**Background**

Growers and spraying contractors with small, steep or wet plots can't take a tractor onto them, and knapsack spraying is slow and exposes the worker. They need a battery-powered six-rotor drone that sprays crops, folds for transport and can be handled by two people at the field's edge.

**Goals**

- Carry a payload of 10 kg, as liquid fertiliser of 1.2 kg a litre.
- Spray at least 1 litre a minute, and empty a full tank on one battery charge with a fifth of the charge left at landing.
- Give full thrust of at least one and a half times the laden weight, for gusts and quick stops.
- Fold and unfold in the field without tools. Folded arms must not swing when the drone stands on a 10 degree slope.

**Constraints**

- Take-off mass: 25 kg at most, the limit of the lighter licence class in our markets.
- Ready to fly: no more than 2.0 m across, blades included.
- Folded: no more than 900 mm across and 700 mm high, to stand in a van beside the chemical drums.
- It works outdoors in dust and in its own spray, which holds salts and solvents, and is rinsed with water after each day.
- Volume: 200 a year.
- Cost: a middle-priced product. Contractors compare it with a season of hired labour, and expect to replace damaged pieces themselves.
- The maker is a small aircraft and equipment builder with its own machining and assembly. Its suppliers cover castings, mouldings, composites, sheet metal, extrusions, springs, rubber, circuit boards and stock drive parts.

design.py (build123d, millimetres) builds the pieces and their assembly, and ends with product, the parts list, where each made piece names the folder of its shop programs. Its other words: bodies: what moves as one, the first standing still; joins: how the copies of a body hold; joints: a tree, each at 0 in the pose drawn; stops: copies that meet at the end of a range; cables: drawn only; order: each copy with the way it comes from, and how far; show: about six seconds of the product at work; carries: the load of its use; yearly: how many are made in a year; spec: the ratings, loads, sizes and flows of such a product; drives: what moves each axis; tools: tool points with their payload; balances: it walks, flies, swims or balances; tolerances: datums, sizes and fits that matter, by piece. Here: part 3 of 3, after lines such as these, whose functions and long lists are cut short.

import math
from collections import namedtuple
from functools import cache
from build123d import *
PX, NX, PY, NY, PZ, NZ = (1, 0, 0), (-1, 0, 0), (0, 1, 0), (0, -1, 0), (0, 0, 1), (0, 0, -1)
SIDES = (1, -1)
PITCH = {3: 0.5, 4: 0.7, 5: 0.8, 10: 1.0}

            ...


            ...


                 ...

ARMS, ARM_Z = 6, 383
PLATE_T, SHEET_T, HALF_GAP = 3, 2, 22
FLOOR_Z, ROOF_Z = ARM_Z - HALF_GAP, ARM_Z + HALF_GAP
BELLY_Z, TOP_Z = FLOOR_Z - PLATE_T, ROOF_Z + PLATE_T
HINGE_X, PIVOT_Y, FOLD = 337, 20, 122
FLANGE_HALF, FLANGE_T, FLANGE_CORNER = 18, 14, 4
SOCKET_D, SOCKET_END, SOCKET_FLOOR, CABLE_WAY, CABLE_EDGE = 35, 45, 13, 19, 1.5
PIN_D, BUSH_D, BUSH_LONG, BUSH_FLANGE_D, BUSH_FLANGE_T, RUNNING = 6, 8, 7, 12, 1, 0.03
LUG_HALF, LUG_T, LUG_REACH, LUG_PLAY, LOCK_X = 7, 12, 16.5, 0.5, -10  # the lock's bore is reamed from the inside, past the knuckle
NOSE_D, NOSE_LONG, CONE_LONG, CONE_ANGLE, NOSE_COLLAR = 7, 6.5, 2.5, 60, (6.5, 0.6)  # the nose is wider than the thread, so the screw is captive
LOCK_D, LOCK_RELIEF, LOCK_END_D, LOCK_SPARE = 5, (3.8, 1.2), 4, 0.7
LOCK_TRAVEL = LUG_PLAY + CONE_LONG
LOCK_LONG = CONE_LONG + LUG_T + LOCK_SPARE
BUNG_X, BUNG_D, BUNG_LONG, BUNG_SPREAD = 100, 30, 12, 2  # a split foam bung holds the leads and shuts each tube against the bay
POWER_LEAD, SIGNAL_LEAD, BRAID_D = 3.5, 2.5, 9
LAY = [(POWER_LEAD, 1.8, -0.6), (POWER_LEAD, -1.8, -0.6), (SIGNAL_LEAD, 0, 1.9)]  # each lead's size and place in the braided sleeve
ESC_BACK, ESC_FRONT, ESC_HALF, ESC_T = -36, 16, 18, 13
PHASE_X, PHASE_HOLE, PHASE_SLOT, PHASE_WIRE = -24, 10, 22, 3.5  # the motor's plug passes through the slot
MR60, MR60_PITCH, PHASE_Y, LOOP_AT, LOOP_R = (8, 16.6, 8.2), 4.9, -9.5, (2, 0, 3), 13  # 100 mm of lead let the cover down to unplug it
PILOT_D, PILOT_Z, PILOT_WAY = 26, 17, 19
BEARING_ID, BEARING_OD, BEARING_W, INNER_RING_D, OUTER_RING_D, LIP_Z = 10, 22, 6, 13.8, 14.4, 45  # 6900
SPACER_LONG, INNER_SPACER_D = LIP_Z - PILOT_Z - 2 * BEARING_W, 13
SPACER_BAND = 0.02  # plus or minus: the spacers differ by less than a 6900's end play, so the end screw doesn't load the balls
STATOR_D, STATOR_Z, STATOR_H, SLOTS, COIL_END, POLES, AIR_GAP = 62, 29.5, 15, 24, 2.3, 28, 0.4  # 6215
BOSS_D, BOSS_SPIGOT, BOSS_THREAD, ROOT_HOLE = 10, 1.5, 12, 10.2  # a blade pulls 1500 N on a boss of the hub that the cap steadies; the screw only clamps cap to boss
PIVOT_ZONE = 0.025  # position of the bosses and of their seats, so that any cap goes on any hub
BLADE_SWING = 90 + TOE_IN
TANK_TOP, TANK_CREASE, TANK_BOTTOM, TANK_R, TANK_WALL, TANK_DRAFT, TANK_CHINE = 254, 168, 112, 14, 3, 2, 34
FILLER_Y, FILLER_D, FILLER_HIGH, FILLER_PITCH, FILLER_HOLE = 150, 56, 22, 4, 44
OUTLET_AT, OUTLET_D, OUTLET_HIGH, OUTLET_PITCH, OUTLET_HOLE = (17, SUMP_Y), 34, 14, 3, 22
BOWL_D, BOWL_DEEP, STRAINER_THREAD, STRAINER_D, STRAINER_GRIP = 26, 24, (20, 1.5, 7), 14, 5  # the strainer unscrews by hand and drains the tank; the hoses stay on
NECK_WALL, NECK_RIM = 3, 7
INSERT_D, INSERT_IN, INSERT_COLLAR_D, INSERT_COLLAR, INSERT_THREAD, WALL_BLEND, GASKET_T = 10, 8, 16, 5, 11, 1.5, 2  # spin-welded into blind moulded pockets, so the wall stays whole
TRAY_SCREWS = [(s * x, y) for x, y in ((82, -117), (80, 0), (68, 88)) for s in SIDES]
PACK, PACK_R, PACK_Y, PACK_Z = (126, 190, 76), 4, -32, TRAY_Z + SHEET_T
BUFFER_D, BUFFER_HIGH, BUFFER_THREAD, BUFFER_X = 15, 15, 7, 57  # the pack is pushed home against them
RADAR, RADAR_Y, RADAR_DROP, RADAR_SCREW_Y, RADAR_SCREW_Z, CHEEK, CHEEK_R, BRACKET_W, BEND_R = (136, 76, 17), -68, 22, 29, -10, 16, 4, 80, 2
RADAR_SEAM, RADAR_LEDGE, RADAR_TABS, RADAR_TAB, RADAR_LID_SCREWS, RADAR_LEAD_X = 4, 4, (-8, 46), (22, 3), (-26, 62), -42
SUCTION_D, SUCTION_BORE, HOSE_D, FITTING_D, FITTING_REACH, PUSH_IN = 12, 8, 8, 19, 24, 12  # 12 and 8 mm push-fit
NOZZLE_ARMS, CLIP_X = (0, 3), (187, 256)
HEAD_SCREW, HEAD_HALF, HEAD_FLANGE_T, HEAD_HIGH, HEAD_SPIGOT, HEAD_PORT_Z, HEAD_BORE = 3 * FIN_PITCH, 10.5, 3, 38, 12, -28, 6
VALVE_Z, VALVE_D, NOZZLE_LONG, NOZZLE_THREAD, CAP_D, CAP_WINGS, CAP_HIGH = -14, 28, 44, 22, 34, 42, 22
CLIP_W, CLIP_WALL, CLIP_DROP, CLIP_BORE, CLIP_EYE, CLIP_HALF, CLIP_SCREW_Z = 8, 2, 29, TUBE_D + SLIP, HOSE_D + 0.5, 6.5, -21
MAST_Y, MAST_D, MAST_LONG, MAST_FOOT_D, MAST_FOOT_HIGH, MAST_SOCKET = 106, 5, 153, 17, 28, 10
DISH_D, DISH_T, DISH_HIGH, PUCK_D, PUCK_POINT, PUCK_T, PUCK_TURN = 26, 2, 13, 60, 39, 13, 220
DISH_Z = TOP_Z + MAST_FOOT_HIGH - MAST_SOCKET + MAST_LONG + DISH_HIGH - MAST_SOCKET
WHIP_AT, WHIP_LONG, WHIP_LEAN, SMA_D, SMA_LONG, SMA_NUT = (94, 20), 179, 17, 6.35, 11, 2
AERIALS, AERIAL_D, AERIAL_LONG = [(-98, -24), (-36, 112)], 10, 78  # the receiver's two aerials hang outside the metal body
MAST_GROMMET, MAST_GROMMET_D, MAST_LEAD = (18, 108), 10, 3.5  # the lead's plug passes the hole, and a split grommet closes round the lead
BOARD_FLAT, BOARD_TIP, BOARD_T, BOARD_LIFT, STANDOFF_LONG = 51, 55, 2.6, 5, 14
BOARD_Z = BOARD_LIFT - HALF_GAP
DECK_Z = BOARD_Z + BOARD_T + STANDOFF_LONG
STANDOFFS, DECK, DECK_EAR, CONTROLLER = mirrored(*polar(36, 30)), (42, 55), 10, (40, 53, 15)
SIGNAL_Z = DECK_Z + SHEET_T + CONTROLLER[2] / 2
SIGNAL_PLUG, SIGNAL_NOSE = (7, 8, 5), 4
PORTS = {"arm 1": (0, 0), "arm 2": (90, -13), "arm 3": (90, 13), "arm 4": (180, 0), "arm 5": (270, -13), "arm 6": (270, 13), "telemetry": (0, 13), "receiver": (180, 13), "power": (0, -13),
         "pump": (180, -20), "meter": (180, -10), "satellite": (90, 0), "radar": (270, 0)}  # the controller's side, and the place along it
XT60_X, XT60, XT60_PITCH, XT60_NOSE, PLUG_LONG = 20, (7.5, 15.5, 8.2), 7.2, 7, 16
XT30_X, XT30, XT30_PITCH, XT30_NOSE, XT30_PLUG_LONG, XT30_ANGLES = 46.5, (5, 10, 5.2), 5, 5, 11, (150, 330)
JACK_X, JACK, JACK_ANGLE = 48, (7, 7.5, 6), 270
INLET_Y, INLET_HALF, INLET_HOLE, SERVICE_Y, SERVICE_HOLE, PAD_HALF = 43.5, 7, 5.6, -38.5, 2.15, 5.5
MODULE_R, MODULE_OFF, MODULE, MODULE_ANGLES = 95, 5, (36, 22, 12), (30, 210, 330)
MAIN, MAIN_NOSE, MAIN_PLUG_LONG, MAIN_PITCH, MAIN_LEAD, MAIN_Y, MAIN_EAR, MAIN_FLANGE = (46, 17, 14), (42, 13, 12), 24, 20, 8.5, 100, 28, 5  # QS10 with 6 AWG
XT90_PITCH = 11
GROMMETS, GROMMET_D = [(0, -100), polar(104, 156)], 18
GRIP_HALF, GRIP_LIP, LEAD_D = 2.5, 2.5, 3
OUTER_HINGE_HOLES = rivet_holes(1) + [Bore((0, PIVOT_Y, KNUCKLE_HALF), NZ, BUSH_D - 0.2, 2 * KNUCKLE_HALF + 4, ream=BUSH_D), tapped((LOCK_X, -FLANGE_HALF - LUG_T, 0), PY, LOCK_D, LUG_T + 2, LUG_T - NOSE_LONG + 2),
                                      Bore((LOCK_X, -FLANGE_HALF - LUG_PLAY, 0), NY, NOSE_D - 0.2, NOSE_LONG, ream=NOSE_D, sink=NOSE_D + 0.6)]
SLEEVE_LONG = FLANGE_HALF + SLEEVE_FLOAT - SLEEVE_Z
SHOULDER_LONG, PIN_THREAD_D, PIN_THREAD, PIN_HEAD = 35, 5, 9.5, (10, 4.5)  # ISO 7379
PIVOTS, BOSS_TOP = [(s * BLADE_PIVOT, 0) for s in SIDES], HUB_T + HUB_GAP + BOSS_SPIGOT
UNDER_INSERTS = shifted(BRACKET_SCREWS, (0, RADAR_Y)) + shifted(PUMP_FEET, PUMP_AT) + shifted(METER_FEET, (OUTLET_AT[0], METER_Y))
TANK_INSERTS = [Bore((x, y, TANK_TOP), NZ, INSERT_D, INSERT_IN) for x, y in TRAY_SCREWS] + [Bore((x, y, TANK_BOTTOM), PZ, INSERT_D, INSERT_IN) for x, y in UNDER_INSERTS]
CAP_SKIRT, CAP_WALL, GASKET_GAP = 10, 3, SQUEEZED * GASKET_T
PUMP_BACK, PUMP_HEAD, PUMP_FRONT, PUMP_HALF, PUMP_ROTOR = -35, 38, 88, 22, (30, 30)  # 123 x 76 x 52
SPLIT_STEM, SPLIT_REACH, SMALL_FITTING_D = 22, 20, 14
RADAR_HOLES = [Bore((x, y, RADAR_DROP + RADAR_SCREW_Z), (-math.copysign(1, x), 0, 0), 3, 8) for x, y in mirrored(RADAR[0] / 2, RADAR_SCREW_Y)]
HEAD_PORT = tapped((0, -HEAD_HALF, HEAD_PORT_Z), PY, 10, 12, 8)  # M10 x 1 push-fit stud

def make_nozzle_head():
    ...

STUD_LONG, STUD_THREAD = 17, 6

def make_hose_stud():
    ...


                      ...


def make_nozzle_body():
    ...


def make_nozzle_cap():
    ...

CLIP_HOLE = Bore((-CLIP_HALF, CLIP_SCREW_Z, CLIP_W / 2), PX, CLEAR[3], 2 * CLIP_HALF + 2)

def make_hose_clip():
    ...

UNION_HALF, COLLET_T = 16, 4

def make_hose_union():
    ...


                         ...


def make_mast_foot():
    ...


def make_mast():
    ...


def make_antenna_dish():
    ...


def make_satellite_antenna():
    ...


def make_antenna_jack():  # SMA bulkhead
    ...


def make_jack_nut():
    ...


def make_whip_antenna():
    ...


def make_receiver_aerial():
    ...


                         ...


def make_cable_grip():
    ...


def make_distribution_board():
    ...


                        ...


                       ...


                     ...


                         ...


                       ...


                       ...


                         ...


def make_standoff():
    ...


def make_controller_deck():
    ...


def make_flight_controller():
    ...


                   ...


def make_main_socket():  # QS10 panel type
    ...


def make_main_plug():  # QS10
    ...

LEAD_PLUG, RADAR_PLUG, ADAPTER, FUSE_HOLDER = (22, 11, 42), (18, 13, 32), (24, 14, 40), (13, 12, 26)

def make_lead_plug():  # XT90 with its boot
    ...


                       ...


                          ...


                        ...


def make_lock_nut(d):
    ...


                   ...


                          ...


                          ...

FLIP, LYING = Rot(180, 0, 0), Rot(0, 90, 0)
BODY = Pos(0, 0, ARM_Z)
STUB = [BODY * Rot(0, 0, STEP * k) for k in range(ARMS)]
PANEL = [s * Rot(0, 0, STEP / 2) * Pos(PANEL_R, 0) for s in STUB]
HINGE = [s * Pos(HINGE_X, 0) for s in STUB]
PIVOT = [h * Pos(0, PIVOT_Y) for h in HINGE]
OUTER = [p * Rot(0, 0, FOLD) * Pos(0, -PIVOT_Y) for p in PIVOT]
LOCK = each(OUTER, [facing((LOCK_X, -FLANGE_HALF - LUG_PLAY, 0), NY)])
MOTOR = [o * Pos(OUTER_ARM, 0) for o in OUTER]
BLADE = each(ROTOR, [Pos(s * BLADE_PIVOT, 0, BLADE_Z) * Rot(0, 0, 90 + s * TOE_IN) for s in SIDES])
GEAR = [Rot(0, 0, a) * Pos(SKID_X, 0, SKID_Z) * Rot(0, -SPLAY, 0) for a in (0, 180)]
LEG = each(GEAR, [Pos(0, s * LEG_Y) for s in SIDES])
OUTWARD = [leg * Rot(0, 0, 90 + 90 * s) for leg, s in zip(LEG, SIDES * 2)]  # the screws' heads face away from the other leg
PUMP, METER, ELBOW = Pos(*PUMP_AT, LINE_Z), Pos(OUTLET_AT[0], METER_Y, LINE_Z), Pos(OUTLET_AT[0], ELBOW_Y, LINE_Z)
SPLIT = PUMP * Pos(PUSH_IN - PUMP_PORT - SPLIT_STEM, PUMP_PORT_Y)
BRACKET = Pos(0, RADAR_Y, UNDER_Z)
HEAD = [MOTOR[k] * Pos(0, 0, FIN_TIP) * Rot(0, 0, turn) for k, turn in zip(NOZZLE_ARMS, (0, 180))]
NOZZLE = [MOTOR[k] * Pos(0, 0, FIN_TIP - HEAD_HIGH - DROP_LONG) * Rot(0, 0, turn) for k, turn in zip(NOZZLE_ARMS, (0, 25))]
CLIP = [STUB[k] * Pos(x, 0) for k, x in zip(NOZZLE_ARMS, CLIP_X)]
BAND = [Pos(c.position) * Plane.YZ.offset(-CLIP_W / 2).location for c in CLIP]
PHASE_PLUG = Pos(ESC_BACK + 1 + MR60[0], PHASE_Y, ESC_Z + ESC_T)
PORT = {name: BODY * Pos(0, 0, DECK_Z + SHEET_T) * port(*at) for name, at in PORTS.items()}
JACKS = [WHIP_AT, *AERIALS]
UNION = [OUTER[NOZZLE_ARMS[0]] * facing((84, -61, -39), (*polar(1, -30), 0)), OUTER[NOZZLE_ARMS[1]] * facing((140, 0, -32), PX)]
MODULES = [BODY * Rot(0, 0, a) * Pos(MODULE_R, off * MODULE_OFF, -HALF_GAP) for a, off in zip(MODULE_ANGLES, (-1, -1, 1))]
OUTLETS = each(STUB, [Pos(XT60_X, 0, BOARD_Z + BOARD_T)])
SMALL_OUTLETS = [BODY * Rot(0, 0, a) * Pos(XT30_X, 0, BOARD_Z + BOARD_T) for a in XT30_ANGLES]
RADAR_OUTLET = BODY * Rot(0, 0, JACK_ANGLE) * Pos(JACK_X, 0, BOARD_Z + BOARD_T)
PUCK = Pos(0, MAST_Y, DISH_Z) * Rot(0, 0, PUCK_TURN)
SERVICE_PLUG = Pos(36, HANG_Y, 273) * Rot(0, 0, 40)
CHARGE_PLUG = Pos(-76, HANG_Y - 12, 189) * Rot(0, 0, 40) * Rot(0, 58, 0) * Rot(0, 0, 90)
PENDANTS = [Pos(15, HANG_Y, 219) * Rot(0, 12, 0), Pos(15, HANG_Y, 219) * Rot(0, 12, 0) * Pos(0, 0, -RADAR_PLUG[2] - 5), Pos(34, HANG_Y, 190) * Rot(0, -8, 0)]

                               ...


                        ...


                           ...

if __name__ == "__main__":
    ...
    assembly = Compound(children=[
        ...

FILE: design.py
        *copies(make_nozzle_head(), HEAD),  # Nozzle head
        *copies(cap(3, 10), each(HEAD, [Pos(s * HEAD_SCREW, 0, -HEAD_FLANGE_T) * FLIP for s in SIDES])),  # Nozzle screw
        *copies(make_hose_stud(), each(HEAD, [against(HEAD_PORT)])),  # Hose stud
        *copies(make_drop_tube(), NOZZLE),  # Drop tube
        *copies(make_nozzle_body(), NOZZLE),  # Nozzle body
        *copies(make_nozzle_cap(), each(NOZZLE, [Pos(0, 0, -NOZZLE_LONG)])),  # Nozzle cap
        *copies(make_hose_clip(), BAND),  # Hose clip
        *copies(cap(3, 20), each(BAND, [against(CLIP_HOLE)])),  # Clip screw
        *copies(make_lock_nut(3), each(BAND, [beyond(CLIP_HOLE, 2 * CLIP_HALF)])),  # Clip nut
        *copies(make_hose_union(), UNION),  # Hose union
        *copies(make_union_collet(), each(UNION, [Pos(0, 0, UNION_HALF), Pos(0, 0, -UNION_HALF) * FLIP])),  # Union collet
        Pos(0, MAST_Y, TOP_Z) * make_mast_foot(),  # Mast foot-1
        Pos(0, MAST_Y, ROOF_Z) * FLIP * button(4, 10),  # Mast screw-1
        Pos(0, MAST_Y, TOP_Z + MAST_FOOT_HIGH - MAST_SOCKET) * make_mast(),  # Mast-1
        Pos(0, MAST_Y, DISH_Z) * make_antenna_dish(),  # Antenna dish-1
        PUCK * make_satellite_antenna(),  # Satellite antenna-1
        Pos(*MAST_GROMMET, ROOF_Z) * make_mast_grommet(),  # Mast grommet-1
        *copies(make_cable_grip(), [Pos(x, y, BELLY_Z) for x, y in GROMMETS]),  # Cable grip
        *copies(make_antenna_jack(), [Pos(x, y, FLOOR_Z) for x, y in JACKS]),  # Antenna jack
        *copies(make_jack_nut(), [Pos(x, y, BELLY_Z - SMA_NUT) for x, y in JACKS]),  # Jack nut
        *copies(make_receiver_aerial(), [Pos(x, y, BELLY_Z - SMA_NUT) for x, y in AERIALS]),  # Receiver aerial
        Pos(*WHIP_AT, BELLY_Z - SMA_NUT) * make_whip_antenna(),  # Whip antenna-1
        BODY * Pos(0, 0, BOARD_Z) * make_distribution_board(),  # Distribution board-1
        *copies(make_arm_socket(), OUTLETS),  # Arm socket
        *copies(make_arm_plug(), each(OUTLETS, [Pos(XT60[0], 0)])),  # Arm plug
        *copies(make_small_socket(), SMALL_OUTLETS),  # Small socket
        *copies(make_small_plug(), each(SMALL_OUTLETS, [Pos(XT30[0], 0)])),  # Small plug
        RADAR_OUTLET * make_radar_jack(),  # Radar jack-1
        *copies(make_board_spacer(), [Pos(x, y, FLOOR_Z) for x, y in STANDOFFS]),  # Board spacer
        *copies(button(3, 16), [Pos(x, y, BELLY_Z) * FLIP for x, y in STANDOFFS]),  # Board screw
        *copies(make_standoff(), [BODY * Pos(x, y, BOARD_Z + BOARD_T) for x, y in STANDOFFS]),  # Standoff
        BODY * Pos(0, 0, DECK_Z) * make_controller_deck(),  # Controller deck-1
        *copies(button(3, 8), [BODY * Pos(x, y, DECK_Z + SHEET_T) for x, y in STANDOFFS]),  # Deck screw
        BODY * Pos(0, 0, DECK_Z + SHEET_T) * make_flight_controller(),  # Flight controller-1
        *copies(make_signal_plug(), PORT.values()),  # Signal plug
        MODULES[0] * make_module(),  # Telemetry radio-1
        MODULES[1] * make_module(),  # Receiver-1
        MODULES[2] * make_module(),  # Power module-1
        Pos(0, MAIN_Y, FLOOR_Z) * make_main_socket(),  # Main socket-1
        *copies(button(3, 8), [Pos(s * MAIN_EAR, MAIN_Y, BELLY_Z) * FLIP for s in SIDES]),  # Main socket screw
        Pos(0, MAIN_Y, FLOOR_Z - MAIN[2]) * make_main_plug(),  # Main plug-1
        *copies(make_lead_plug(), [SERVICE_PLUG, CHARGE_PLUG]),  # Lead plug
        PENDANTS[0] * make_radar_plug(),  # Radar plug-1
        PENDANTS[1] * make_radar_adapter(),  # Radar adapter-1
        PENDANTS[2] * make_fuse_holder(),  # Fuse holder-1
    ])


# ---- The product
def point(frame, *p): return [round(v, 3) for v in (frame * Pos(*p)).position] if p else [round(v, 3) for v in frame.position]
def heading(frame, d): return [round(v, 5) for v in ((frame * Pos(*d)).position - frame.position).normalized()]
def names(piece, count, k=0): return [f"{piece}-{count * k + n + 1}" for n in range(count)]
def one(piece, k=0): return f"{piece}-{k + 1}"
def blades(k): return names("Blade CCW" if k % 2 else "Blade CW", 2, k // 2)
def thread(male, d, pitch, a, b): return {"male": male, "d": d, "pitch": pitch, "from": list(a), "to": list(b)}
def made(name, material, finish, **more): return {name: {"folder": name.lower().replace(" ", "_"), "material": material, "finish": finish, **more}}
def bought(name, what, finish, material, grams, **more): return {name: {"bought": what, "finish": finish, "material": material, "grams": grams, **more}}


def threads(holes):
    return [thread(False, h.tap, PITCH[h.tap], h.at, Vector(h.at) + Vector(h.along) * h.tap_depth) for h in holes if h.tap]


ALU, HARD_ALU, STAINLESS, NYLON = "aluminium 6061-T6", "aluminium 7075-T6", "stainless steel 303", "PA6-GF30"
BLACK, TUBE_GREY, PLATE_GREY, YELLOW, DARK = "#1b1c20 anodised aluminium", "#2f3138 anodised aluminium", "#9a9cab anodised aluminium", "#e8c04a plastic", "black plastic"
TANK_WHITE, OUTLET_FILTER = "#dfe0e4 plastic", "tank outlet filter 34 x 3 with swivel nut, 12 mm push-fit port and sealed screw-out strainer"
SPIN_INSERT = "blind spin-weld insert, HDPE boss 16 x 5 with a brass M4 thread"
K = range(ARMS)
ARM = [f"arm {k + 1}" for k in K]

pieces = {}

for entry in [
    made("Top plate", ALU, PLATE_GREY),
    *(made(n, ALU, TUBE_GREY) for n in ("Inner tube", "Outer tube")),
    made("Mast", HARD_ALU, BLACK),
    made("Outer hinge", HARD_ALU, TUBE_GREY, threads=threads(OUTER_HINGE_HOLES)),
    *(made(n, ALU, BLACK) for n in ("Bottom plate", "Root clamp", "Tube seat", "Side panel", "Motor mount", "Mount cover", "Motor base", "Leg", "Skid", "Skid tee", "Leg socket", "Tank clamp",
                                    "Battery tray", "Nozzle head", "Drop tube", "Mast foot", "Antenna dish", "Controller deck")),
    *(made(n, HARD_ALU, TUBE_GREY) for n in ("Inner hinge", "Motor bell", "Propeller hub", "Hub cap")),
    *(made(n, ALU, "aluminium") for n in ("Inner spacer", "Outer spacer")),
    *(made(n, STAINLESS, "stainless steel") for n in ("Motor shaft", "End washer", "Hinge sleeve", "Lock knob")),
    made("Lock screw", STAINLESS, "stainless steel", threads=[thread(True, LOCK_D, PITCH[LOCK_D], (0, 0, NOSE_LONG + LOCK_RELIEF[1]), (0, 0, LOCK_LONG))]),
    *(made(n, NYLON, "#9294a3 plastic") for n in ("Blade CW", "Blade CCW")),
    made("Side window", "PET", "#85868e plastic"),
    made("Radar bracket", "aluminium 5052-H32", BLACK),
    made("Foam sleeve", "foam", "#34353a foam"),
    made("Hose clip", "acetal (POM)", DARK),
    made("Suction hose", "TPU", "clear"),
    made("Filler gasket", "rubber EPDM", "black rubber"),
    made("Outlet gasket", "rubber EPDM", "black rubber"),
    made("Tank", "HDPE", TANK_WHITE),
    made("Distribution board", "FR4", "black plastic"),
    *({n: {"bought": what, "finish": "blackened steel"}} for what, group in {
        "ISO4762 M3x55": ["Clamp bolt"], "ISO7380 M3x8": ["Top screw", "Bottom screw", "Cover screw", "Deck screw"], "ISO4762 M3x30": ["Hub screw"], "ISO4762 M3x20": ["Clip screw"], "ISO7380 M4x12": ["Blade screw"]}.items() for n in group),
    *({n: {"bought": what, "finish": "stainless steel"}} for what, group in {
        "ISO10511 M3": ["Clamp nut", "Gear nut", "Tank pinch nut", "Clip nut"], "ISO7040 M5": ["Hinge nut"], "ISO4026 M3x10": ["Tube pin"], "ISO7380 M3x4": ["Side screw"], "ISO7380 M4x8": ["Buffer screw"],
        "ISO4762 M3x12": ["Mount pinch screw"], "ISO4762 M3x16": ["Root pinch screw"], "ISO4762 M3x20": ["Tank pinch screw"],
        "ISO4762 M3x10": ["Motor screw", "Nozzle screw"], "ISO7380 M4x10": ["End screw", "Mast screw"], "ISO7380 M3x30": ["Gear bolt"],
        "ISO7380 M4x12": ["Leg socket screw", "Tank clamp screw", "Tray screw", "Under screw"], "ISO4762 M3x8": ["Radar screw"], "ISO7380 M3x16": ["Board screw"], "ISO7380 M3x8": ["Main socket screw"],
        "BEARING 6900": ["Bearing outer ring", "Bearing inner ring"]}.items() for n in group),
    bought("Blade washer", "nylon shim washer 10.2 x 20 x 0.5", "white plastic", "PA6", 0.13),
    bought("Wave washer", "wave washer 10.5 x 16 x 0.2, three waves, 1.0 high when free", "stainless steel", "stainless spring steel 301", 0.18, flexible=True),
    bought("Disc spring", "disc spring DIN 2093 A 10, 10 x 5.2 x 0.5, 0.75 high when free", "stainless steel", "stainless spring steel 301", 0.22, flexible=True),
    {"Drag ring": {"bought": "ORING 5.5x1", "material": "rubber EPDM"}},
    *(bought(n, "blind rivet ISO 15977 3.2 x 8", "aluminium", "aluminium 5052-H32", 0.3, set=True) for n in ("Inner rivet", "Outer rivet")),
    bought("Hinge pin", "shoulder screw ISO 7379 6 x 35, M5, 12.9, zinc flake", "zinc steel", "alloy steel 42CrMo4", 12,
           threads=[thread(True, PIN_THREAD_D, PITCH[PIN_THREAD_D], (0, 0, -SHOULDER_LONG), (0, 0, -SHOULDER_LONG - PIN_THREAD))]),
    bought("Hinge bush", "flanged plain bush ISO 3547 6 x 8 x 8, flange 12, polymer", "#55565a plastic", NYLON, 0.4),
    bought("Stator", "frameless outrunner motor 6215, 180 rpm/V, 48 V 2200 W", "copper", "electrical steel M270-35A", 235),
    bought("Magnet ring", "frameless outrunner motor 6215, 180 rpm/V, 48 V 2200 W", "steel", "mild steel S235", 78),
    bought("Speed controller", "potted brushless speed controller 12S 80 A, field-oriented, with MR60 outlet", DARK, "PBT-GF30", 62),
    bought("Phase plug", "three-pole plug MR60, 60 A", YELLOW, "PA6", 4),
    bought("Insert boss", SPIN_INSERT, TANK_WHITE, "HDPE", 1.2),
    bought("Tank insert", SPIN_INSERT, "brass", "brass C360", 2, threads=[thread(False, 4, PITCH[4], (0, 0, INSERT_COLLAR), (0, 0, INSERT_COLLAR - INSERT_THREAD))]),
    bought("Filler neck", "spin-weld tank neck 56 x 4", TANK_WHITE, "HDPE", 22, threads=[thread(True, FILLER_D, FILLER_PITCH, (0, 0, FILLER_HIGH), (0, 0, NECK_WALL + 1))]),
    bought("Outlet neck", "spin-weld tank neck 34 x 3", TANK_WHITE, "HDPE", 10, threads=[thread(True, OUTLET_D, OUTLET_PITCH, (0, 0, OUTLET_HIGH), (0, 0, NECK_WALL + 1))]),
    bought("Filler cap", "vented tank cap 56 x 4", DARK, "PP", 32, threads=[thread(False, FILLER_D, FILLER_PITCH, (0, 0, -CAP_SKIRT - 4), (0, 0, GASKET_GAP))]),
    bought("Outlet cap", OUTLET_FILTER, DARK, "PP", 16, threads=[thread(False, OUTLET_D, OUTLET_PITCH, (0, 0, CAP_SKIRT), (0, 0, -GASKET_GAP)),
                                                                 thread(False, *STRAINER_THREAD[:2], (0, 0, -BOWL_DEEP), (0, 0, STRAINER_THREAD[2] - BOWL_DEEP))]),
    bought("Strainer", OUTLET_FILTER, DARK, "PP", 6, threads=[thread(True, *STRAINER_THREAD[:2], (0, 0, STRAINER_THREAD[2]), (0, 0, 0))]),
    bought("Flow meter", "turbine flow meter 0.3 to 6 L/min, 5 V, 12 mm push-fit", "white plastic", "acetal (POM)", 38),
    bought("Pump elbow", "push-fit stem elbow 12 mm", DARK, "acetal (POM)", 12),
    bought("Hose tee", "push-fit stem tee 12 to 2 x 8 mm", DARK, "acetal (POM)", 11),
    bought("Pump", "diaphragm pump with brushless motor 48 V 60 W, 5 L/min, 3.5 bar, IP67", DARK, NYLON, 328),
    bought("Pump rotor", "diaphragm pump with brushless motor 48 V 60 W, 5 L/min, 3.5 bar, IP67", DARK, "mild steel S235", 60),
    bought("Hose stud", "push-fit stud 8 mm, M10 x 1, with seal, stainless", "stainless steel", "stainless steel 316", 11, threads=[thread(True, 10, PITCH[10], (0, 0, 0), (0, 0, -STUD_THREAD))]),
    bought("Hose union", "push-fit union 8 mm", "#55565c plastic", "acetal (POM)", 5),
    bought("Union collet", "push-fit union 8 mm", "#2b35b0 plastic", "acetal (POM)", 0.6),
    bought("Nozzle body", "spray nozzle body with anti-drip valve and filter", DARK, NYLON, 28, threads=[thread(True, NOZZLE_THREAD, 1.5, (0, 0, -NOZZLE_LONG), (0, 0, 10 - NOZZLE_LONG))]),
    bought("Nozzle cap", "nozzle cap with seal and flat-fan tip 110-015", "#1f9a6c plastic", "acetal (POM)", 12, threads=[thread(False, NOZZLE_THREAD, 1.5, (0, 0, 12), (0, 0, 0))]),
    bought("Radar", "terrain radar 24 GHz, 12 V 1.5 W", DARK, "ASA", 110, threads=[thread(False, 3, PITCH[3], h.at, Vector(h.at) + Vector(h.along) * h.depth) for h in RADAR_HOLES]),
    bought("Battery", "lithium-polymer pack 12S 44.4 V 16 Ah 15C, with protection board and thermistor, charge port switched and fused at 30 A", DARK, "PVC", 4200),
    bought("Battery strap", "rubber-faced hook-and-loop battery strap 20 x 500", "black fabric", "fabric", 10, flexible=True),
    bought("Pack buffer", "rubber buffer 15 x 15, M4 inside thread", "black rubber", "rubber EPDM", 5, threads=[thread(False, 4, PITCH[4], (0, 0, 0), (0, 0, BUFFER_THREAD))]),
    bought("Satellite antenna", "GNSS receiver with compass, 5 V 0.3 W", "#dcdcd8 plastic", "ASA", 45),
    bought("Mast grommet", "split sealing grommet 10, for a 3.5 mm lead", "black rubber", "rubber EPDM", 0.4),
    bought("Phase grommet", "rubber sleeve grommet 10 x 8 x 5", "black rubber", "rubber EPDM", 0.3),
    bought("Tube bung", "split closed-cell foam duct plug 30, for three leads", "#34353a foam", "foam", 1.5),
    bought("Cable grip", "split strain-relief grommet 18, for four 3 mm leads", "black rubber", "rubber EPDM", 3),
    bought("Antenna jack", "SMA bulkhead jack with pigtail", "brass", "brass C360", 4, threads=[thread(True, SMA_D, 0.706, (0, 0, 0), (0, 0, -SMA_LONG))]),
    bought("Jack nut", "nut 1/4-36 UNS", "brass", "brass C360", 0.4, threads=[thread(False, SMA_D, 0.706, (0, 0, 0), (0, 0, SMA_NUT))]),
    bought("Whip antenna", "whip antenna 900 MHz, SMA", DARK, "TPE", 22, threads=[thread(False, SMA_D, 0.706, (0, 0, 0), (0, 0, -8))]),
    bought("Receiver aerial", "dipole antenna 2.4 GHz, SMA", DARK, "TPE", 7, threads=[thread(False, SMA_D, 0.706, (0, 0, 0), (0, 0, -8))]),
    bought("Signal plug", "keyed signal plug with latch", DARK, "PA6", 0.5),
    bought("Arm socket", "connector XT60PW-F, 60 A", YELLOW, "PA6", 4),
    bought("Arm plug", "plug XT60-M, 60 A", YELLOW, "PA6", 4),
    bought("Small socket", "connector XT30PW-F, 30 A", YELLOW, "PA6", 1.5),
    bought("Small plug", "plug XT30U-M, 30 A", YELLOW, "PA6", 1.2),
    bought("Radar jack", "connector JST XH 2-pole with its plug, 3 A", "white plastic", "PA6", 0.6),
    bought("Main socket", "panel socket QS10, 210 A", DARK, "PA6", 48, threads=[thread(False, 3, PITCH[3], (s * MAIN_EAR, 0, 0), (s * MAIN_EAR, 0, MAIN_FLANGE)) for s in SIDES]),
    bought("Main plug", "anti-spark plug QS10, 210 A", DARK, "PA6", 46),
    bought("Lead plug", "plug XT90 with recessed contacts and boot, 90 A", YELLOW, "PA6", 12),
    bought("Radar plug", "sealed 4-pole plug and socket", DARK, "PA6", 9),
    bought("Radar adapter", "in-line CAN adapter plug, 12 V 0.2 W", "#b9bbc0 plastic", "PC", 14),
    bought("Fuse holder", "in-line blade fuse holder, 1 A", DARK, "PA6", 8),
    bought("Board spacer", "nylon spacer 6 x 3.2 x 5", "white plastic", "PA6", 0.1),
    bought("Standoff", "hexagon standoff M3 x 14, tapped through", "brass", "brass C360", 1.7, threads=[thread(False, 3, PITCH[3], (0, 0, 0), (0, 0, STANDOFF_LONG))]),
    bought("Flight controller", "flight controller with inertial sensor and barometer, 5 V 2 W", "#3a3d45 plastic", "ABS", 56),
    bought("Telemetry radio", "telemetry radio module 900 MHz, 5 V 1 W", DARK, "ABS", 18),
    bought("Receiver", "radio control receiver module 2.4 GHz for two antennas, 5 V 0.5 W", DARK, "ABS", 12),
    bought("Power module", "power module 12S to 5 V 3 A with voltage sensor", DARK, "ABS", 24),
]:
    pieces.update(entry)

bodies, joins, joints, stops, drives = {"frame": ["Bottom plate-1"]}, [], [], [], []
THREADLOCKED = (("End screw", 1, "Motor shaft"), ("Hub screw", 2, "Motor bell"), ("Blade screw", 2, "Propeller hub"))
OPEN = {f"fold {k + 1}": -FOLD for k in K}
LOCKED = 360 * LOCK_TRAVEL / PITCH[LOCK_D]
for k in K:
    n, rotor = k + 1, f"rotor {k + 1}"
    bodies[ARM[k]] = [*(one(p, k) for p in ("Outer hinge", "Outer tube", "Motor mount", "Mount pinch screw", "Mount cover", "Speed controller", "Motor base", "Phase grommet", "Phase plug", "Stator", "Outer spacer")),
                      *names("Hinge bush", 2, k), *names("Side screw", 2, k), *names("Outer rivet", 3, k), *names("Cover screw", 4, k), *names("Motor screw", 4, k), *names("Bearing outer ring", 2, k)]
    bodies[f"lock {n}"] = [one(p, k) for p in ("Lock screw", "Lock knob", "Drag ring")]
    bodies[rotor] = [*(one(p, k) for p in ("Motor bell", "Motor shaft", "Magnet ring", "Inner spacer", "End washer", "End screw", "Propeller hub", "Hub cap")),
                     *names("Bearing inner ring", 2, k), *names("Hub screw", 2, k), *names("Blade screw", 2, k), *names("Wave washer", 2, k), *names("Blade washer", 4, k)]
    joins += [[one(a, k), one(b, k), how] for a, b, how in (
        ("Inner tube", "Inner hinge", "glue"), ("Outer tube", "Outer hinge", "glue"), ("Motor mount", "Outer tube", "clamp"), ("Root clamp", "Inner tube", "clamp"),
        ("Side window", "Side panel", "glue"), ("Speed controller", "Mount cover", "glue"),
        ("Stator", "Motor base", "glue"), ("Magnet ring", "Motor bell", "glue"), ("Motor shaft", "Motor bell", "press"), ("Phase grommet", "Motor base", "press"),
        ("Lock knob", "Lock screw", "press"), ("Tube bung", "Inner tube", "press"))]
    joins += [[one("Arm plug", k), one("Arm socket", k), "press"], [one("Phase plug", k), one("Speed controller", k), "press"]]  # a plug is held by its sprung contacts and pulls off by hand
    joins += [[r, one(f"{side} tube", k), "stake"] for side, count in (("Inner", 2), ("Outer", 3)) for r in names(f"{side} rivet", count, k)]
    joins += [[screw, one(into, k), "glue"] for what, count, into in THREADLOCKED for screw in names(what, count, k)]
    joins += [[b, one("Outer hinge", k), "press"] for b in names("Hinge bush", 2, k)]
    joins += [[b, one("Motor base", k), "press"] for b in names("Bearing outer ring", 2, k)] + [[one("Arm socket", k), "Distribution board-1", "solder"]]
    halves = [one("Outer hinge", k), one("Inner hinge", k)]
    aside = {f"fold {k or ARMS}": -30}  # for the last 40 degrees, the motor that rests beside this hinge is swung clear first
    joints += [{"name": f"fold {n}", "type": "hinge", "on": "frame", "moves": ARM[k], "at": point(PIVOT[k]), "axis": PZ, "range": [-FOLD, 0], "after": aside,
                "holds_by": [names("Hinge bush", 2, k)[1], halves[1]]},
               {"name": f"lock {n}", "type": "screw", "on": ARM[k], "moves": f"lock {n}", "at": point(OUTER[k], LOCK_X, -FLANGE_HALF, 0), "axis": heading(OUTER[k], PY), "pitch": PITCH[LOCK_D],
                "range": [0, LOCKED], "holds_by": [one("Drag ring", k), halves[0]], "after": {**aside, f"fold {n}": -FOLD}},
               {"name": rotor, "type": "hinge", "on": ARM[k], "moves": rotor, "at": point(MOTOR[k], 0, 0, STATOR_Z), "axis": PZ, "after": {**OPEN, f"blade {n}a": -BLADE_SWING, f"blade {n}b": BLADE_SWING}}]
    stops += [{"joint": f"fold {n}", "at": at, "between": halves} for at in (-FOLD, 0)] + [{"joint": f"lock {n}", "at": at, "between": [one("Lock screw", k), half]} for at, half in zip((0, LOCKED), halves)]
    for i, s in enumerate(SIDES):
        name, ends = f"blade {n}{'ab'[i]}", sorted([0, -2 * s * BLADE_SWING])
        bodies[name] = [blades(k)[i]]
        joints += [{"name": name, "type": "hinge", "on": rotor, "moves": name, "at": point(BLADE[2 * k + i]), "axis": PZ, "range": ends, "after": OPEN, "holds_by": [names("Blade washer", 2, 2 * k + i)[1], blades(k)[i]]}]
        stops += [{"joint": name, "at": at, "between": [blades(k)[i], one("Propeller hub", k)]} for at in ends]
    drives += [{"joint": rotor, "by": [one("Stator", k), one("Magnet ring", k)], "rated": 1.5, "peak": 3, "speed": 36000, "brake": False}]
for i, k in enumerate(NOZZLE_ARMS):
    bodies[ARM[k]] += [*(one(p, i) for p in ("Nozzle head", "Hose stud", "Drop tube", "Nozzle body", "Nozzle cap", "Hose union")), *names("Nozzle screw", 2, i), *names("Union collet", 2, i)]
    joins += [[one("Drop tube", i), one(p, i), "glue"] for p in ("Nozzle head", "Nozzle body")] + [[one("Hose clip", i), one("Inner tube", k), "clamp"]]
bodies["pump rotor"] = ["Pump rotor-1"]
joints += [{"name": "pump", "type": "hinge", "on": "frame", "moves": "pump rotor", "at": point(PUMP, 0, PUMP_BACK + 10, 0), "axis": PY}]
drives += [{"joint": "pump", "by": ["Pump-1", "Pump rotor-1"], "rated": 0.13, "peak": 0.3, "speed": 21000, "brake": False}]
joins += [[one("Tank clamp", i), one("Leg", i), "clamp"] for i in range(4)] + [[one("Foam sleeve", i), one("Skid", i // 2), "press"] for i in range(4)]
joins += [[grip, "Bottom plate-1", "press"] for grip in names("Cable grip", 2)] + [["Mast grommet-1", "Top plate-1", "press"]]
joins += [[n, "Tank-1", "weld"] for n in ("Filler neck-1", "Outlet neck-1", *names("Insert boss", len(TANK_INSERTS)))]  # spin-welded
# Push-fit ports hold by a toothed collet and seal on an O-ring; a plug is held by its contacts
joins += [[a, b, "press"] for a, b in (("Suction hose-1", "Outlet cap-1"), ("Suction hose-1", "Flow meter-1"), ("Suction hose-2", "Flow meter-1"), ("Suction hose-2", "Pump elbow-1"),
                                      ("Pump elbow-1", "Pump-1"), ("Hose tee-1", "Pump-1"), ("Main plug-1", "Main socket-1"))]
# The mast is bonded with epoxy; antenna, controller and modules sit on adhesive foam pads
joins += [[a, b, "glue"] for a, b in (("Mast-1", "Mast foot-1"), ("Mast-1", "Antenna dish-1"), ("Satellite antenna-1", "Antenna dish-1"), ("Flight controller-1", "Controller deck-1"),
                                     ("Telemetry radio-1", "Bottom plate-1"), ("Receiver-1", "Bottom plate-1"), ("Power module-1", "Bottom plate-1"))]
joins += [[one("Small plug", i), one("Small socket", i), "press"] for i in range(2)] + [[c, "Distribution board-1", "solder"] for c in (*names("Small socket", 2), "Radar jack-1")]
joins += [[plug, "Flight controller-1", "press"] for plug in names("Signal plug", len(PORTS))]
joins += [[strap, "Battery-1", "tie"] for strap in names("Battery strap", 2)]  # closed by hook and loop

# Rails
#   44.4 V, 91 A in hover (96 A at 42 V), 210 A for seconds: pack with its protection board > QS10 main plug, 210 A (the hard disconnect) > 6 AWG > distribution board, laid out for 212 A.
#     Six speed controllers, 15 A in hover and 35 A at full speed each: XT60 > 14 AWG in a braided sleeve through the tubes. They limit their own current; no fuse may stop a rotor in flight.
#       MR60 > three phase wires to each stator; no encoder, no brake.
#     Pump, 1.4 A: 5 A fuse > XT30 > 16 AWG. Power module, 0.3 A: 2 A fuse > XT30 > 20 AWG. Service outlet at the front: 16 A ceramic fuse that breaks 1500 A > 16 AWG > XT90.
#   Charge lead, 16 A: XT90 > 12 AWG > 30 A fuse and switch on the pack's protection board; it is dead until a charger is on it.
#   12 V, 0.15 A: 1 A fuse > converter on the board > JST XH > in-line fuse > radar. The radar's CAN lead goes to the flight controller.
#   5 V, 1 A: power module > flight controller > satellite antenna, receiver, telemetry radio and flow meter, each by its own multi-core lead and keyed plug.
#   Signals: flight controller > keyed plug > pulse lead to each speed controller and to the pump. The transmitter's stop switch disarms them all through the receiver and its two outside aerials.
RED, BLUE, SHEATH, HOSE = "#b8242a rubber", "#2747a8 rubber", "black rubber", "#dcdcd6 plastic"
WORLD, POLES_OF = Location(), ((1, RED), (-1, SHEATH))
BOARD_TOP = BOARD_Z + BOARD_T
SLACK_R, SLACK_PITCH, SLACK_FROM, BRAID_FROM, BRAID_TO = 5, 70, (150, 45), 125, 210


def way(frame, *spots, body="frame"): return [[body, point(frame, *at), heading(frame, d)] for at, d in spots]
def cable(d, finish, *parts): return {"d": d, "finish": finish, "through": [spot for part in parts for spot in part]}
def plugged(name): return way(PORT[name], ((SIGNAL_PLUG[0], 0, SIGNAL_PLUG[2] / 2), PX))


def slack(frame, start, y, z, body):
    """Two loose turns in a tube. They widen to take up the 35 mm that folding draws across the hinge."""
    lean = 2 * math.pi * SLACK_R / SLACK_PITCH
    return way(frame, *(((start + SLACK_PITCH * a / 360, y + SLACK_R * cos(a), z + SLACK_R * sin(a)), (1, -lean * sin(a), lean * cos(a))) for a in range(0, 721, 90)), body=body)


def braided(k, y=0, z=0):
    """The sleeve's way through an arm, or that of a lead in it."""
    return (way(STUB[k], ((BRAID_FROM, y, z), PX)) + slack(STUB[k], SLACK_FROM[0], y, z, "frame") + way(HINGE[k], ((-CABLE_EDGE, y, z), PX))
            + way(OUTER[k], ((CABLE_EDGE, y, z), PX), body=ARM[k]) + slack(OUTER[k], SLACK_FROM[1], y, z, ARM[k]) + way(OUTER[k], ((BRAID_TO, y, z), PX), body=ARM[k]))


LOOP_ENTRY = 180 - math.degrees(math.acos(LOOP_R / (LOOP_AT[0] - PHASE_X)))
PHASE_LOOP = ([Pos(PHASE_X, 0, z) * Rot(0, 0, LOOP_ENTRY - 90) * LYING for z in (STATOR_Z - COIL_END, LOOP_AT[2] + LOOP_R)]
              + [Pos(*LOOP_AT) * Rot(0, 0, a) * Pos(LOOP_R, 0) * Rot(0, 0, -90) for a in (LOOP_ENTRY, 50, -20, -90)])
cables = []
for k in K:
    starts = [way(STUB[k], ((XT60_X + XT60[0] + PLUG_LONG, s * XT60_PITCH / 2, BOARD_TOP + XT60[2] / 2), PX), ((70, s * 3.4, -9), PX)) for s in SIDES] + [plugged(ARM[k]) + way(STUB[k], ((66, 0, 6), PX))]
    for start, colour, (d, y, z), end in zip(starts, (RED, SHEATH, SHEATH), LAY, ((4, -8), (-4, -8), (0, -6))):
        cables += [cable(d, colour, start, way(STUB[k], *(((BUNG_X + x, BUNG_SPREAD * y, BUNG_SPREAD * z), PX) for x in (0, BUNG_LONG))), braided(k, y, z), way(MOTOR[k], ((ESC_BACK, *end), PX), body=ARM[k]))]
    cables += [cable(BRAID_D, "black fabric", braided(k))]
    for pin, colour in ((-1, BLUE), (0, RED), (1, SHEATH)):
        cables += [cable(PHASE_WIRE, colour, *(way(MOTOR[k] * at, ((0, *polar(0.6 * PHASE_WIRE, 90 + 120 * pin)), PX), body=ARM[k]) for at in PHASE_LOOP),
                         way(MOTOR[k] * PHASE_PLUG, ((PLUG_LONG, pin * MR60_PITCH, MR60[2] / 2), NX), body=ARM[k]))]

PUMP_SECTOR, FRONT_GRIP, SIDE_GRIP = BODY * Rot(0, 0, XT30_ANGLES[0]), *(Pos(x, y, BELLY_Z) for x, y in GROMMETS)


def gripped(grip, i, j): return way(grip, *(((i * GRIP_HALF, j * GRIP_HALF, z), NZ) for z in (PLATE_T + GRIP_LIP, -GRIP_LIP)))


for s, colour in POLES_OF:
    x, main, small = s * XT90_PITCH / 2, s * MAIN_PITCH / 2, (XT30[0] + XT30_PLUG_LONG, -s * XT30_PITCH / 2, XT30[2] / 2)
    cables += [
        cable(MAIN_LEAD, colour, way(WORLD, ((main, PACK_Y + PACK[1] / 2, 286), PY), ((main, MAIN_Y, FLOOR_Z - MAIN[2] - MAIN_PLUG_LONG), PZ))),
        cable(MAIN_LEAD, colour, way(BODY, ((main, MAIN_Y, MAIN_FLANGE - HALF_GAP), PZ), ((s * INLET_HALF, 73, 11), NY), ((s * INLET_HALF, INLET_Y, BOARD_TOP), NZ))),
        cable(LEAD_D, colour, way(BODY, ((s * PAD_HALF, SERVICE_Y, BOARD_TOP), PZ), ((s * 5, -70, 12), NY)), gripped(FRONT_GRIP, s, -1), way(BODY, ((8 + s * 3, -122, -42), (0.4, -1, 0))),
              way(SERVICE_PLUG, ((x, 0, 25), NZ), ((x, 0, 0), NZ))),
        cable(4.5, colour, way(WORLD, ((-20 - x, PACK_Y - PACK[1] / 2, 300), NY), ((-42 - x / 2, -168, 250), (-0.3, -0.2, -1))), way(CHARGE_PLUG, ((x, 0, 0), NZ))),
        cable(2.2, colour, way(SMALL_OUTLETS[1], (small, PX), ((MODULE_R - MODULE[0] / 2 - XT30_X, *small[1:]), PX))),
        cable(LEAD_D, colour, way(SMALL_OUTLETS[0], (small, PX), ((40, 5.5 - s * 2.5, 9), (1, 0.3, 0))), gripped(SIDE_GRIP, 1, s),
              way(WORLD, ((-113, 38 + 2 * s, 260), NZ), ((-113, 38 + 2 * s, 165), NZ), ((-85, 70 + 2 * s, 96), (1, 0.2, -1))), way(PUMP, ((-PUMP_HALF, -22 + 2 * s, 0), PX))),
    ]
for s, name, end in ((1, "pump", way(WORLD, ((-85, 62, 96), (1, 0.2, -1))) + way(PUMP, ((-PUMP_HALF, -29, 0), PX))),
                     (-1, "meter", way(WORLD, ((-85, 44, 102), (1, 0.2, -0.8)), ((-30, 50, 94), PX)) + way(METER, ((-8, -14, 15), PY)))):
    cables += [cable(LEAD_D, SHEATH, plugged(name), way(PUMP_SECTOR, ((58, 2 - 2 * s, SIGNAL_Z), PX), ((80, 7 - 2 * s, SIGNAL_Z), PX)),
                     gripped(SIDE_GRIP, -1, s), way(WORLD, ((-113, 30 + 2 * s, 260), NZ), ((-113, 30 + 2 * s, 165), NZ)), end)]
for s, start in ((1, way(RADAR_OUTLET, ((JACK[0] + 2, 0, JACK[2] / 2), PX), ((38, 2, 12), PX))), (-1, plugged("radar") + way(BODY, ((-1, -72, 4), NY)))):
    cables += [cable(LEAD_D, SHEATH, start, gripped(FRONT_GRIP, s, 1), way(BODY, ((s * 2 - 4, -118, -45), NY)), way(PENDANTS[0], ((s * 2, 0, 35), NZ), ((s * 2, 0, 0), NZ)))]
cables += [
    cable(4, SHEATH, way(PENDANTS[0], ((0, 0, -RADAR_PLUG[2]), NZ)), way(PENDANTS[1], ((0, 0, 0), NZ))),
    cable(2.5, SHEATH, way(PENDANTS[0], ((RADAR_PLUG[0] / 2, 0, -12), PX)), way(PENDANTS[2], ((0, 0, 0), NZ))),
    cable(2.5, SHEATH, way(PENDANTS[2], ((0, 0, -FUSE_HOLDER[2]), NZ)), way(PENDANTS[1], ((ADAPTER[0] / 2, 0, -32), NX))),
    cable(4, SHEATH, way(PENDANTS[1], ((0, 0, -ADAPTER[2]), NZ)), way(WORLD, ((-12, -148, 126), (-0.6, 0.6, -0.5))), way(BRACKET, ((RADAR_LEAD_X, -RADAR[1] / 2 - RADAR_LEDGE, RADAR_SCREW_Z - 2), PY))),
    cable(MAST_LEAD, SHEATH, plugged("satellite"), way(BODY, ((0, 80, 12), PY), ((8, 102, 9), (0.8, 0.6, 0)), ((*MAST_GROMMET, HALF_GAP - 1), PZ), ((*MAST_GROMMET, HALF_GAP + 8), PZ)),
          way(Pos(0, MAST_Y) * Rot(0, 0, PUCK_TURN), ((-14, 10, 452), (0.2, 0, 1)), ((1, 7, 484), (0.65, 0, 1)), ((28, 0, 540), PZ), ((22, 0, DISH_Z), (-0.3, 0, 1)))),
    cable(1.8, SHEATH, way(MODULES[0], ((6, -5, MODULE[2]), PZ)), way(BODY, ((WHIP_AT[0], 31, 2), NY), ((*WHIP_AT, 4 - HALF_GAP), NZ))),
    cable(1.8, SHEATH, way(MODULES[1], ((12, -5, MODULE[2]), PZ)), way(BODY, ((-95, -35, 2), (-0.3, 1, 0)), ((*AERIALS[0], 4 - HALF_GAP), NZ))),
    cable(1.8, SHEATH, way(MODULES[1], ((4, -5, MODULE[2]), PZ)), way(BODY, ((-98, -18, 18), PY), ((-98, 18, 18), PY), ((-66, 78, 18), (0.866, 0.5, 0)), ((-40, 100, 17), (0.5, 0.8, -0.2)), ((*AERIALS[1], 4 - HALF_GAP), NZ))),
]
for module, a, name in zip(MODULES, MODULE_ANGLES, ("telemetry", "receiver", "power")):
    cables += [cable(3, SHEATH, plugged(name), way(BODY * Rot(0, 0, a), ((64, 0, SIGNAL_Z), PX)), way(module, ((-6, 0, MODULE[2]), NZ)))]

# Clear 8 mm hoses: tee > clip > union > nozzle head
RISERS = [way(SPLIT, ((0, SPLIT_REACH - PUSH_IN, 0), PY), ((0, SPLIT_REACH, 0), PY)) + way(WORLD, ((-96, 206, 118), PZ), ((-92, 172, 280), (0.1, -0.1, 1)), ((-20, 136, 344), (1, -0.2, 0)), ((70, 122, 343), (1, -0.4, 0)), ((116, 55, 341), (0.2, -1, 0)), ((140, 12, 343), (1, -0.7, 0.1))),
          way(SPLIT, ((0, PUSH_IN - SPLIT_REACH, 0), NY), ((0, -SPLIT_REACH, 0), NY)) + way(WORLD, ((-122, 66, 92), (-0.2, -1, 0.4)), ((-124, 12, 160), PZ), ((-124, 4, 300), PZ), ((-175, 0, ARM_Z - CLIP_DROP), NX))]
LOOPS = [[((20, -8, -35), (0.65, -0.75, 0))], [((45, 0, -32), PX)]], [[((150, -78, -43), PX), ((235, -62, -51), (1, 0.2, -0.05))], [((235, 55, -50), (1, 0.3, -0.1))]]
for i, k in enumerate(NOZZLE_ARMS):
    stud = HEAD[i] * against(HEAD_PORT)
    cables += [cable(HOSE_D, HOSE, RISERS[i], way(CLIP[i], ((-8, 0, -CLIP_DROP), PX), ((8, 0, -CLIP_DROP), PX)), way(HINGE[k], ((-40, 0, -31), PX)), way(OUTER[k], *LOOPS[0][i], body=ARM[k]),
                     way(UNION[i], ((0, 0, -UNION_HALF - COLLET_T), PZ), ((0, 0, PUSH_IN - UNION_HALF), PZ), body=ARM[k])),
               cable(HOSE_D, HOSE, way(UNION[i], ((0, 0, UNION_HALF - PUSH_IN), PZ), ((0, 0, UNION_HALF + COLLET_T), PZ), body=ARM[k]), way(OUTER[k], *LOOPS[1][i], body=ARM[k]),
                     way(stud, ((0, 0, STUD_LONG), NZ), ((0, 0, STUD_LONG - PUSH_IN), NZ), body=ARM[k]))]


def put(what, side=None, travel=30, frame=WORLD):
    step = {"put": [what] if isinstance(what, str) else list(what)}
    return {**step, "from": heading(frame, side), "travel": travel} if side else step


def plug_in(what, frame, travel): return {"put": [what], "path": [[travel * v for v in heading(frame, PX)], [0, 0, 40]]}
def group(name, steps, *coming): return [{"group": name, "steps": steps}, put(f"@{name}", *coming)]


def motor_steps(k):
    upper, lower = zip(names("Bearing outer ring", 2, k), names("Bearing inner ring", 2, k))
    return [put(one("Motor base", k)), put(one("Phase grommet", k), PZ), put(one("Stator", k), PZ), put(upper, NZ, 40), put(one("Outer spacer", k), NZ, 40), put(one("Inner spacer", k), NZ, 40), put(lower, NZ),
            *group(f"bell {k + 1}", [put(one("Motor bell", k)), put(one("Magnet ring", k), NZ), put(one("Motor shaft", k), PZ, 45)], PZ, 45), put(one("End washer", k), NZ), put(one("End screw", k), NZ)]


def arm_steps(k):
    s, o = STUB[k], OUTER[k]
    bushes, inner, outer = names("Hinge bush", 2, k), names("Inner rivet", 2, k), names("Outer rivet", 3, k)
    steps = [put(one("Inner hinge", k)), {"put": [one("Hinge sleeve", k)], "path": [[0, 0, -SLEEVE_LONG], [30 * v for v in heading(s, PX)]]},
             *group(f"knuckle {k + 1}", [put(one("Outer hinge", k)), put(bushes[0], PZ), put(bushes[1], NZ), *group(f"lock {k + 1}", [put(one("Lock screw", k)), put(one("Drag ring", k), PZ, 25, LOCK[k])], PY, 75, o),
                                         put(one("Lock knob", k), NY, 15, o)], (*polar(1, FOLD / 2), 0), 60, s),
             put(one("Hinge pin", k), PZ, 55), *(put(spring, NZ) for spring in names("Disc spring", 2, k)), put(one("Hinge nut", k), NZ),
             put(one("Inner tube", k), NX, 50, s), put(inner[0], PZ), put(inner[1], PY, 8, s), put(one("Outer tube", k), PX, 50, o), put(outer[0], PZ), put(outer[1], PY, 8, o),
             put(one("Motor mount", k), PX, 60, o), put(outer[2], NY, 30, o), put(one("Mount pinch screw", k), NY, 30, o), *(put(screw, side, 10, o) for screw, side in zip(names("Side screw", 2, k), (PY, NY))),
             *group(f"motor {k + 1}", motor_steps(k), PZ), put(names("Motor screw", 4, k), NZ, 50),
             *group(f"controller {k + 1}", [put(one("Mount cover", k)), put(one("Speed controller", k), PZ), put(one("Phase plug", k), PX, 10, o)], NZ, 40),
             put(names("Cover screw", 4, k), NZ), put(one("Tube bung", k), NX, 60, s)]
    if k in NOZZLE_ARMS:
        i = NOZZLE_ARMS.index(k)
        steps += [put(one("Hose clip", i), NX, 210, s), put(one("Clip screw", i), NY), put(one("Clip nut", i), PY), put(one("Nozzle head", i), NZ), put(names("Nozzle screw", 2, i), NZ, 60), put(one("Hose stud", i), NY, 30, HEAD[i]),
                  put(one("Drop tube", i), NZ), put(one("Nozzle body", i), NZ), put(one("Nozzle cap", i), NZ)]
    return steps + [put(one("Root clamp", k), NX, 100, s), put(one("Root pinch screw", k), NY, 40, s)]


def propeller_steps(k):
    washers = names("Blade washer", 4, k)
    return [put(one("Propeller hub", k)), put(washers[0::2], PZ), *(put(blades(k)[(i + k) % 2], PZ, 40) for i in range(2)), put(washers[1::2], PZ), put(names("Wave washer", 2, k), PZ),
            put(one("Hub cap", k), PZ), put(names("Blade screw", 2, k), PZ)]


def skid_steps(g):
    steps = [put(one("Skid", g))]
    for i, side in zip((2 * g, 2 * g + 1), (PY, NY)):
        steps += [put(one("Skid tee", i), side, 200, GEAR[g]), put(names("Gear bolt", 3, i)[1], PX, 40, GEAR[g]), put(names("Gear nut", 3, i)[1], NX, 20, GEAR[g]), put(one("Foam sleeve", i), side, 170, GEAR[g])]
    return steps


ON_TOP, UNDER = len(TRAY_SCREWS), names("Under screw", len(UNDER_INSERTS))
order = [put("Tank-1"), *(put([one("Insert boss", i), one("Tank insert", i)], PZ if i < ON_TOP else NZ) for i in range(len(TANK_INSERTS))), put("Filler neck-1", PZ), put("Outlet neck-1", NZ),
         put("Filler gasket-1", PZ), put("Filler cap-1", PZ), put("Outlet gasket-1", NZ), put("Outlet cap-1", NZ, 40), put("Strainer-1", NZ),
         *group("pump line", [put("Flow meter-1"), put("Suction hose-1", NY), put("Suction hose-2", PY), put("Pump elbow-1", PY), put(["Pump-1", "Pump rotor-1"], NX, 40), put("Hose tee-1", NX)], PY, 200),
         put("Radar bracket-1", NZ), put(UNDER, NZ, 45), put("Radar-1", NZ, 40), put(names("Radar screw", 2, 0), PX), put(names("Radar screw", 2, 1), NX),
         *group("tray", [put("Battery tray-1"), put(names("Tank clamp", 4), NZ), put(names("Tank clamp screw", 8), PZ), put(names("Pack buffer", 2), PZ), put(names("Buffer screw", 2), NZ),
                         {"put": names("Battery strap", 2), "in_place": "threaded"}], PZ, 60), put(names("Tray screw", ON_TOP), PZ)]
for i, (leg, out) in enumerate(zip(LEG, OUTWARD)):
    order += [put(one("Leg", i), NZ, 130, leg), put(one("Tank pinch screw", i), NY, 25, out), put(one("Tank pinch nut", i), PY, 20, out), put(one("Leg socket", i), PZ, 40, leg),
              put(names("Gear bolt", 3, i)[2], NY, 40, out), put(names("Gear nut", 3, i)[2], PY, 20, out)]
for g, gear in enumerate(GEAR):
    order += group(f"skid {g + 1}", skid_steps(g), NZ, 40, gear)
    for i in (2 * g, 2 * g + 1):
        order += [put(names("Gear bolt", 3, i)[0], NY, 40, OUTWARD[i]), put(names("Gear nut", 3, i)[0], PY, 20, OUTWARD[i])]
floor_steps = [put("Bottom plate-1"), put(names("Cable grip", 2), PZ), put(names("Tube seat", ARMS), PZ)]
for k in K:
    floor_steps += group(f"panel {k + 1}", [put(one("Side panel", k)), put(one("Side window", k), NX, 20, PANEL[k])], PZ, 50)
floor_steps += [put(names("Bottom screw", 4 * ARMS), NZ), put(names("Antenna jack", len(JACKS)), PZ, 60), put(names("Jack nut", len(JACKS)), NZ), put("Main socket-1", PZ, 60), put(names("Main socket screw", 2), NZ), put(["Telemetry radio-1", "Receiver-1", "Power module-1"], PZ, 50),
                put(names("Board spacer", 4), PZ, 50), *group("board", [put("Distribution board-1"), put([*names("Arm socket", ARMS), *names("Small socket", 2), "Radar jack-1"], PZ)], PZ, 50),
                put(names("Standoff", 4), PZ, 50), put(names("Board screw", 4), NZ)]
order += [*group("floor", floor_steps, PZ, 40), put(names("Leg socket screw", 8), PZ, 60), put(["Whip antenna-1", *names("Receiver aerial", 2)], NZ, 10)]
for k in K:
    order += group(ARM[k], arm_steps(k), PX, 100, STUB[k])

order += [put(names("Tube pin", ARMS), PZ), *(plug_in(one("Arm plug", k), STUB[k], XT60_NOSE + 1) for k in K), *(plug_in(one("Small plug", i), at, XT30_NOSE + 1) for i, at in enumerate(SMALL_OUTLETS)),
          put("Controller deck-1", PZ, 50), put(names("Deck screw", 4), PZ, 50), put("Flight controller-1", PZ, 50), *(plug_in(one("Signal plug", i), at, SIGNAL_NOSE + 1) for i, at in enumerate(PORT.values())),
          *group("roof", [put("Top plate-1"), put("Mast grommet-1", PZ), put("Mast foot-1", PZ), put("Mast screw-1", NZ)], PZ, 60),
          put(names("Top screw", 3 * ARMS), PZ, 40), put(names("Clamp bolt", 2 * ARMS), PZ, 70), put(names("Clamp nut", 2 * ARMS), NZ, 15),
          *(step for k in K for step in group(f"propeller {k + 1}", propeller_steps(k), PZ, 40)), put(names("Hub screw", 2 * ARMS), PZ, 40),
          put("Mast-1", PZ), put("Antenna dish-1", PZ), put("Satellite antenna-1", PZ),
          put("Battery-1", NY, 230), put("Main plug-1", NZ, 20),
          *(put([one("Hose union", i), *names("Union collet", 2, i)], NZ, 60) for i in range(2)), put([*names("Lead plug", 2), "Radar plug-1", "Radar adapter-1", "Fuse holder-1"], NY, 80)]

THRUST = 82
flows = [{"of": "water", "bar": 0.05, "in": [0, FILLER_Y, TANK_TOP - 2 * TANK_WALL], "out": point(SPLIT, 0, SPLIT_REACH - 2, 0), "bore": 5},
         *({"of": "water", "bar": 3, "in": point(head * against(HEAD_PORT), 0, 0, STUD_LONG - 2), "out": point(nozzle, 0, 0, 7 - NOZZLE_LONG - CAP_HIGH), "bore": 1} for head, nozzle in zip(HEAD, NOZZLE))]
tolerances = {
    **{name: {"datums": [[r, 0, 0]], "features": [{"at": [r, 0, SPACER_LONG], "place": SPACER_BAND}]} for name, r in (("Inner spacer", (BEARING_ID + INNER_SPACER_D) / 4), ("Outer spacer", (PILOT_WAY + BEARING_OD) / 4))},
    "Propeller hub": {"features": [{"at": [x, (BOSS_D - RUNNING) / 2, BOSS_TOP - BOSS_SPIGOT], "position": PIVOT_ZONE} for x, _ in PIVOTS]},
    "Hub cap": {"features": [{"at": [x, BOSS_D / 2, BOSS_SPIGOT / 2], "position": PIVOT_ZONE} for x, _ in PIVOTS]},
}
SPREAD = {f"blade {k + 1}{side}": -s * BLADE_SWING for k in K for side, s in zip("ab", SIDES)}
product = {
    "name": "Folding six-rotor crop sprayer", "yearly": 200, "pieces": pieces, "bodies": bodies, "joins": joins, "joints": joints, "stops": stops, "drives": drives, "cables": cables, "order": order, "balances": True,
    "tolerances": tolerances,
    "tools": [{"on": "Tank-1", "at": [0, 26, 186], "payload_kg": 10}],  # 8.3 litres of liquid fertiliser at 1.2 kg a litre
    "carries": [{"on": ["Tank-1"], "newtons": 100}],
    "show": [{"move": OPEN, "seconds": 2}, {"move": {f"lock {k + 1}": LOCKED for k in K}, "seconds": 0.6}, {"move": SPREAD, "seconds": 1.2},
             {"move": {**{f"rotor {k + 1}": 1440 if k % 2 else -1440 for k in K}, "pump": 1440}, "seconds": 3, "steady": True}],
    "spec": {"grams": 16000, "volts": 44.4, "flows": flows,
             "loads": [{"in": "Tank-1", "bar": 0.05}, {"on": "Motor base-2", "newtons": THRUST, "way": PZ, "at": point(MOTOR[1], 0, 0, STATOR_Z)}]},
}
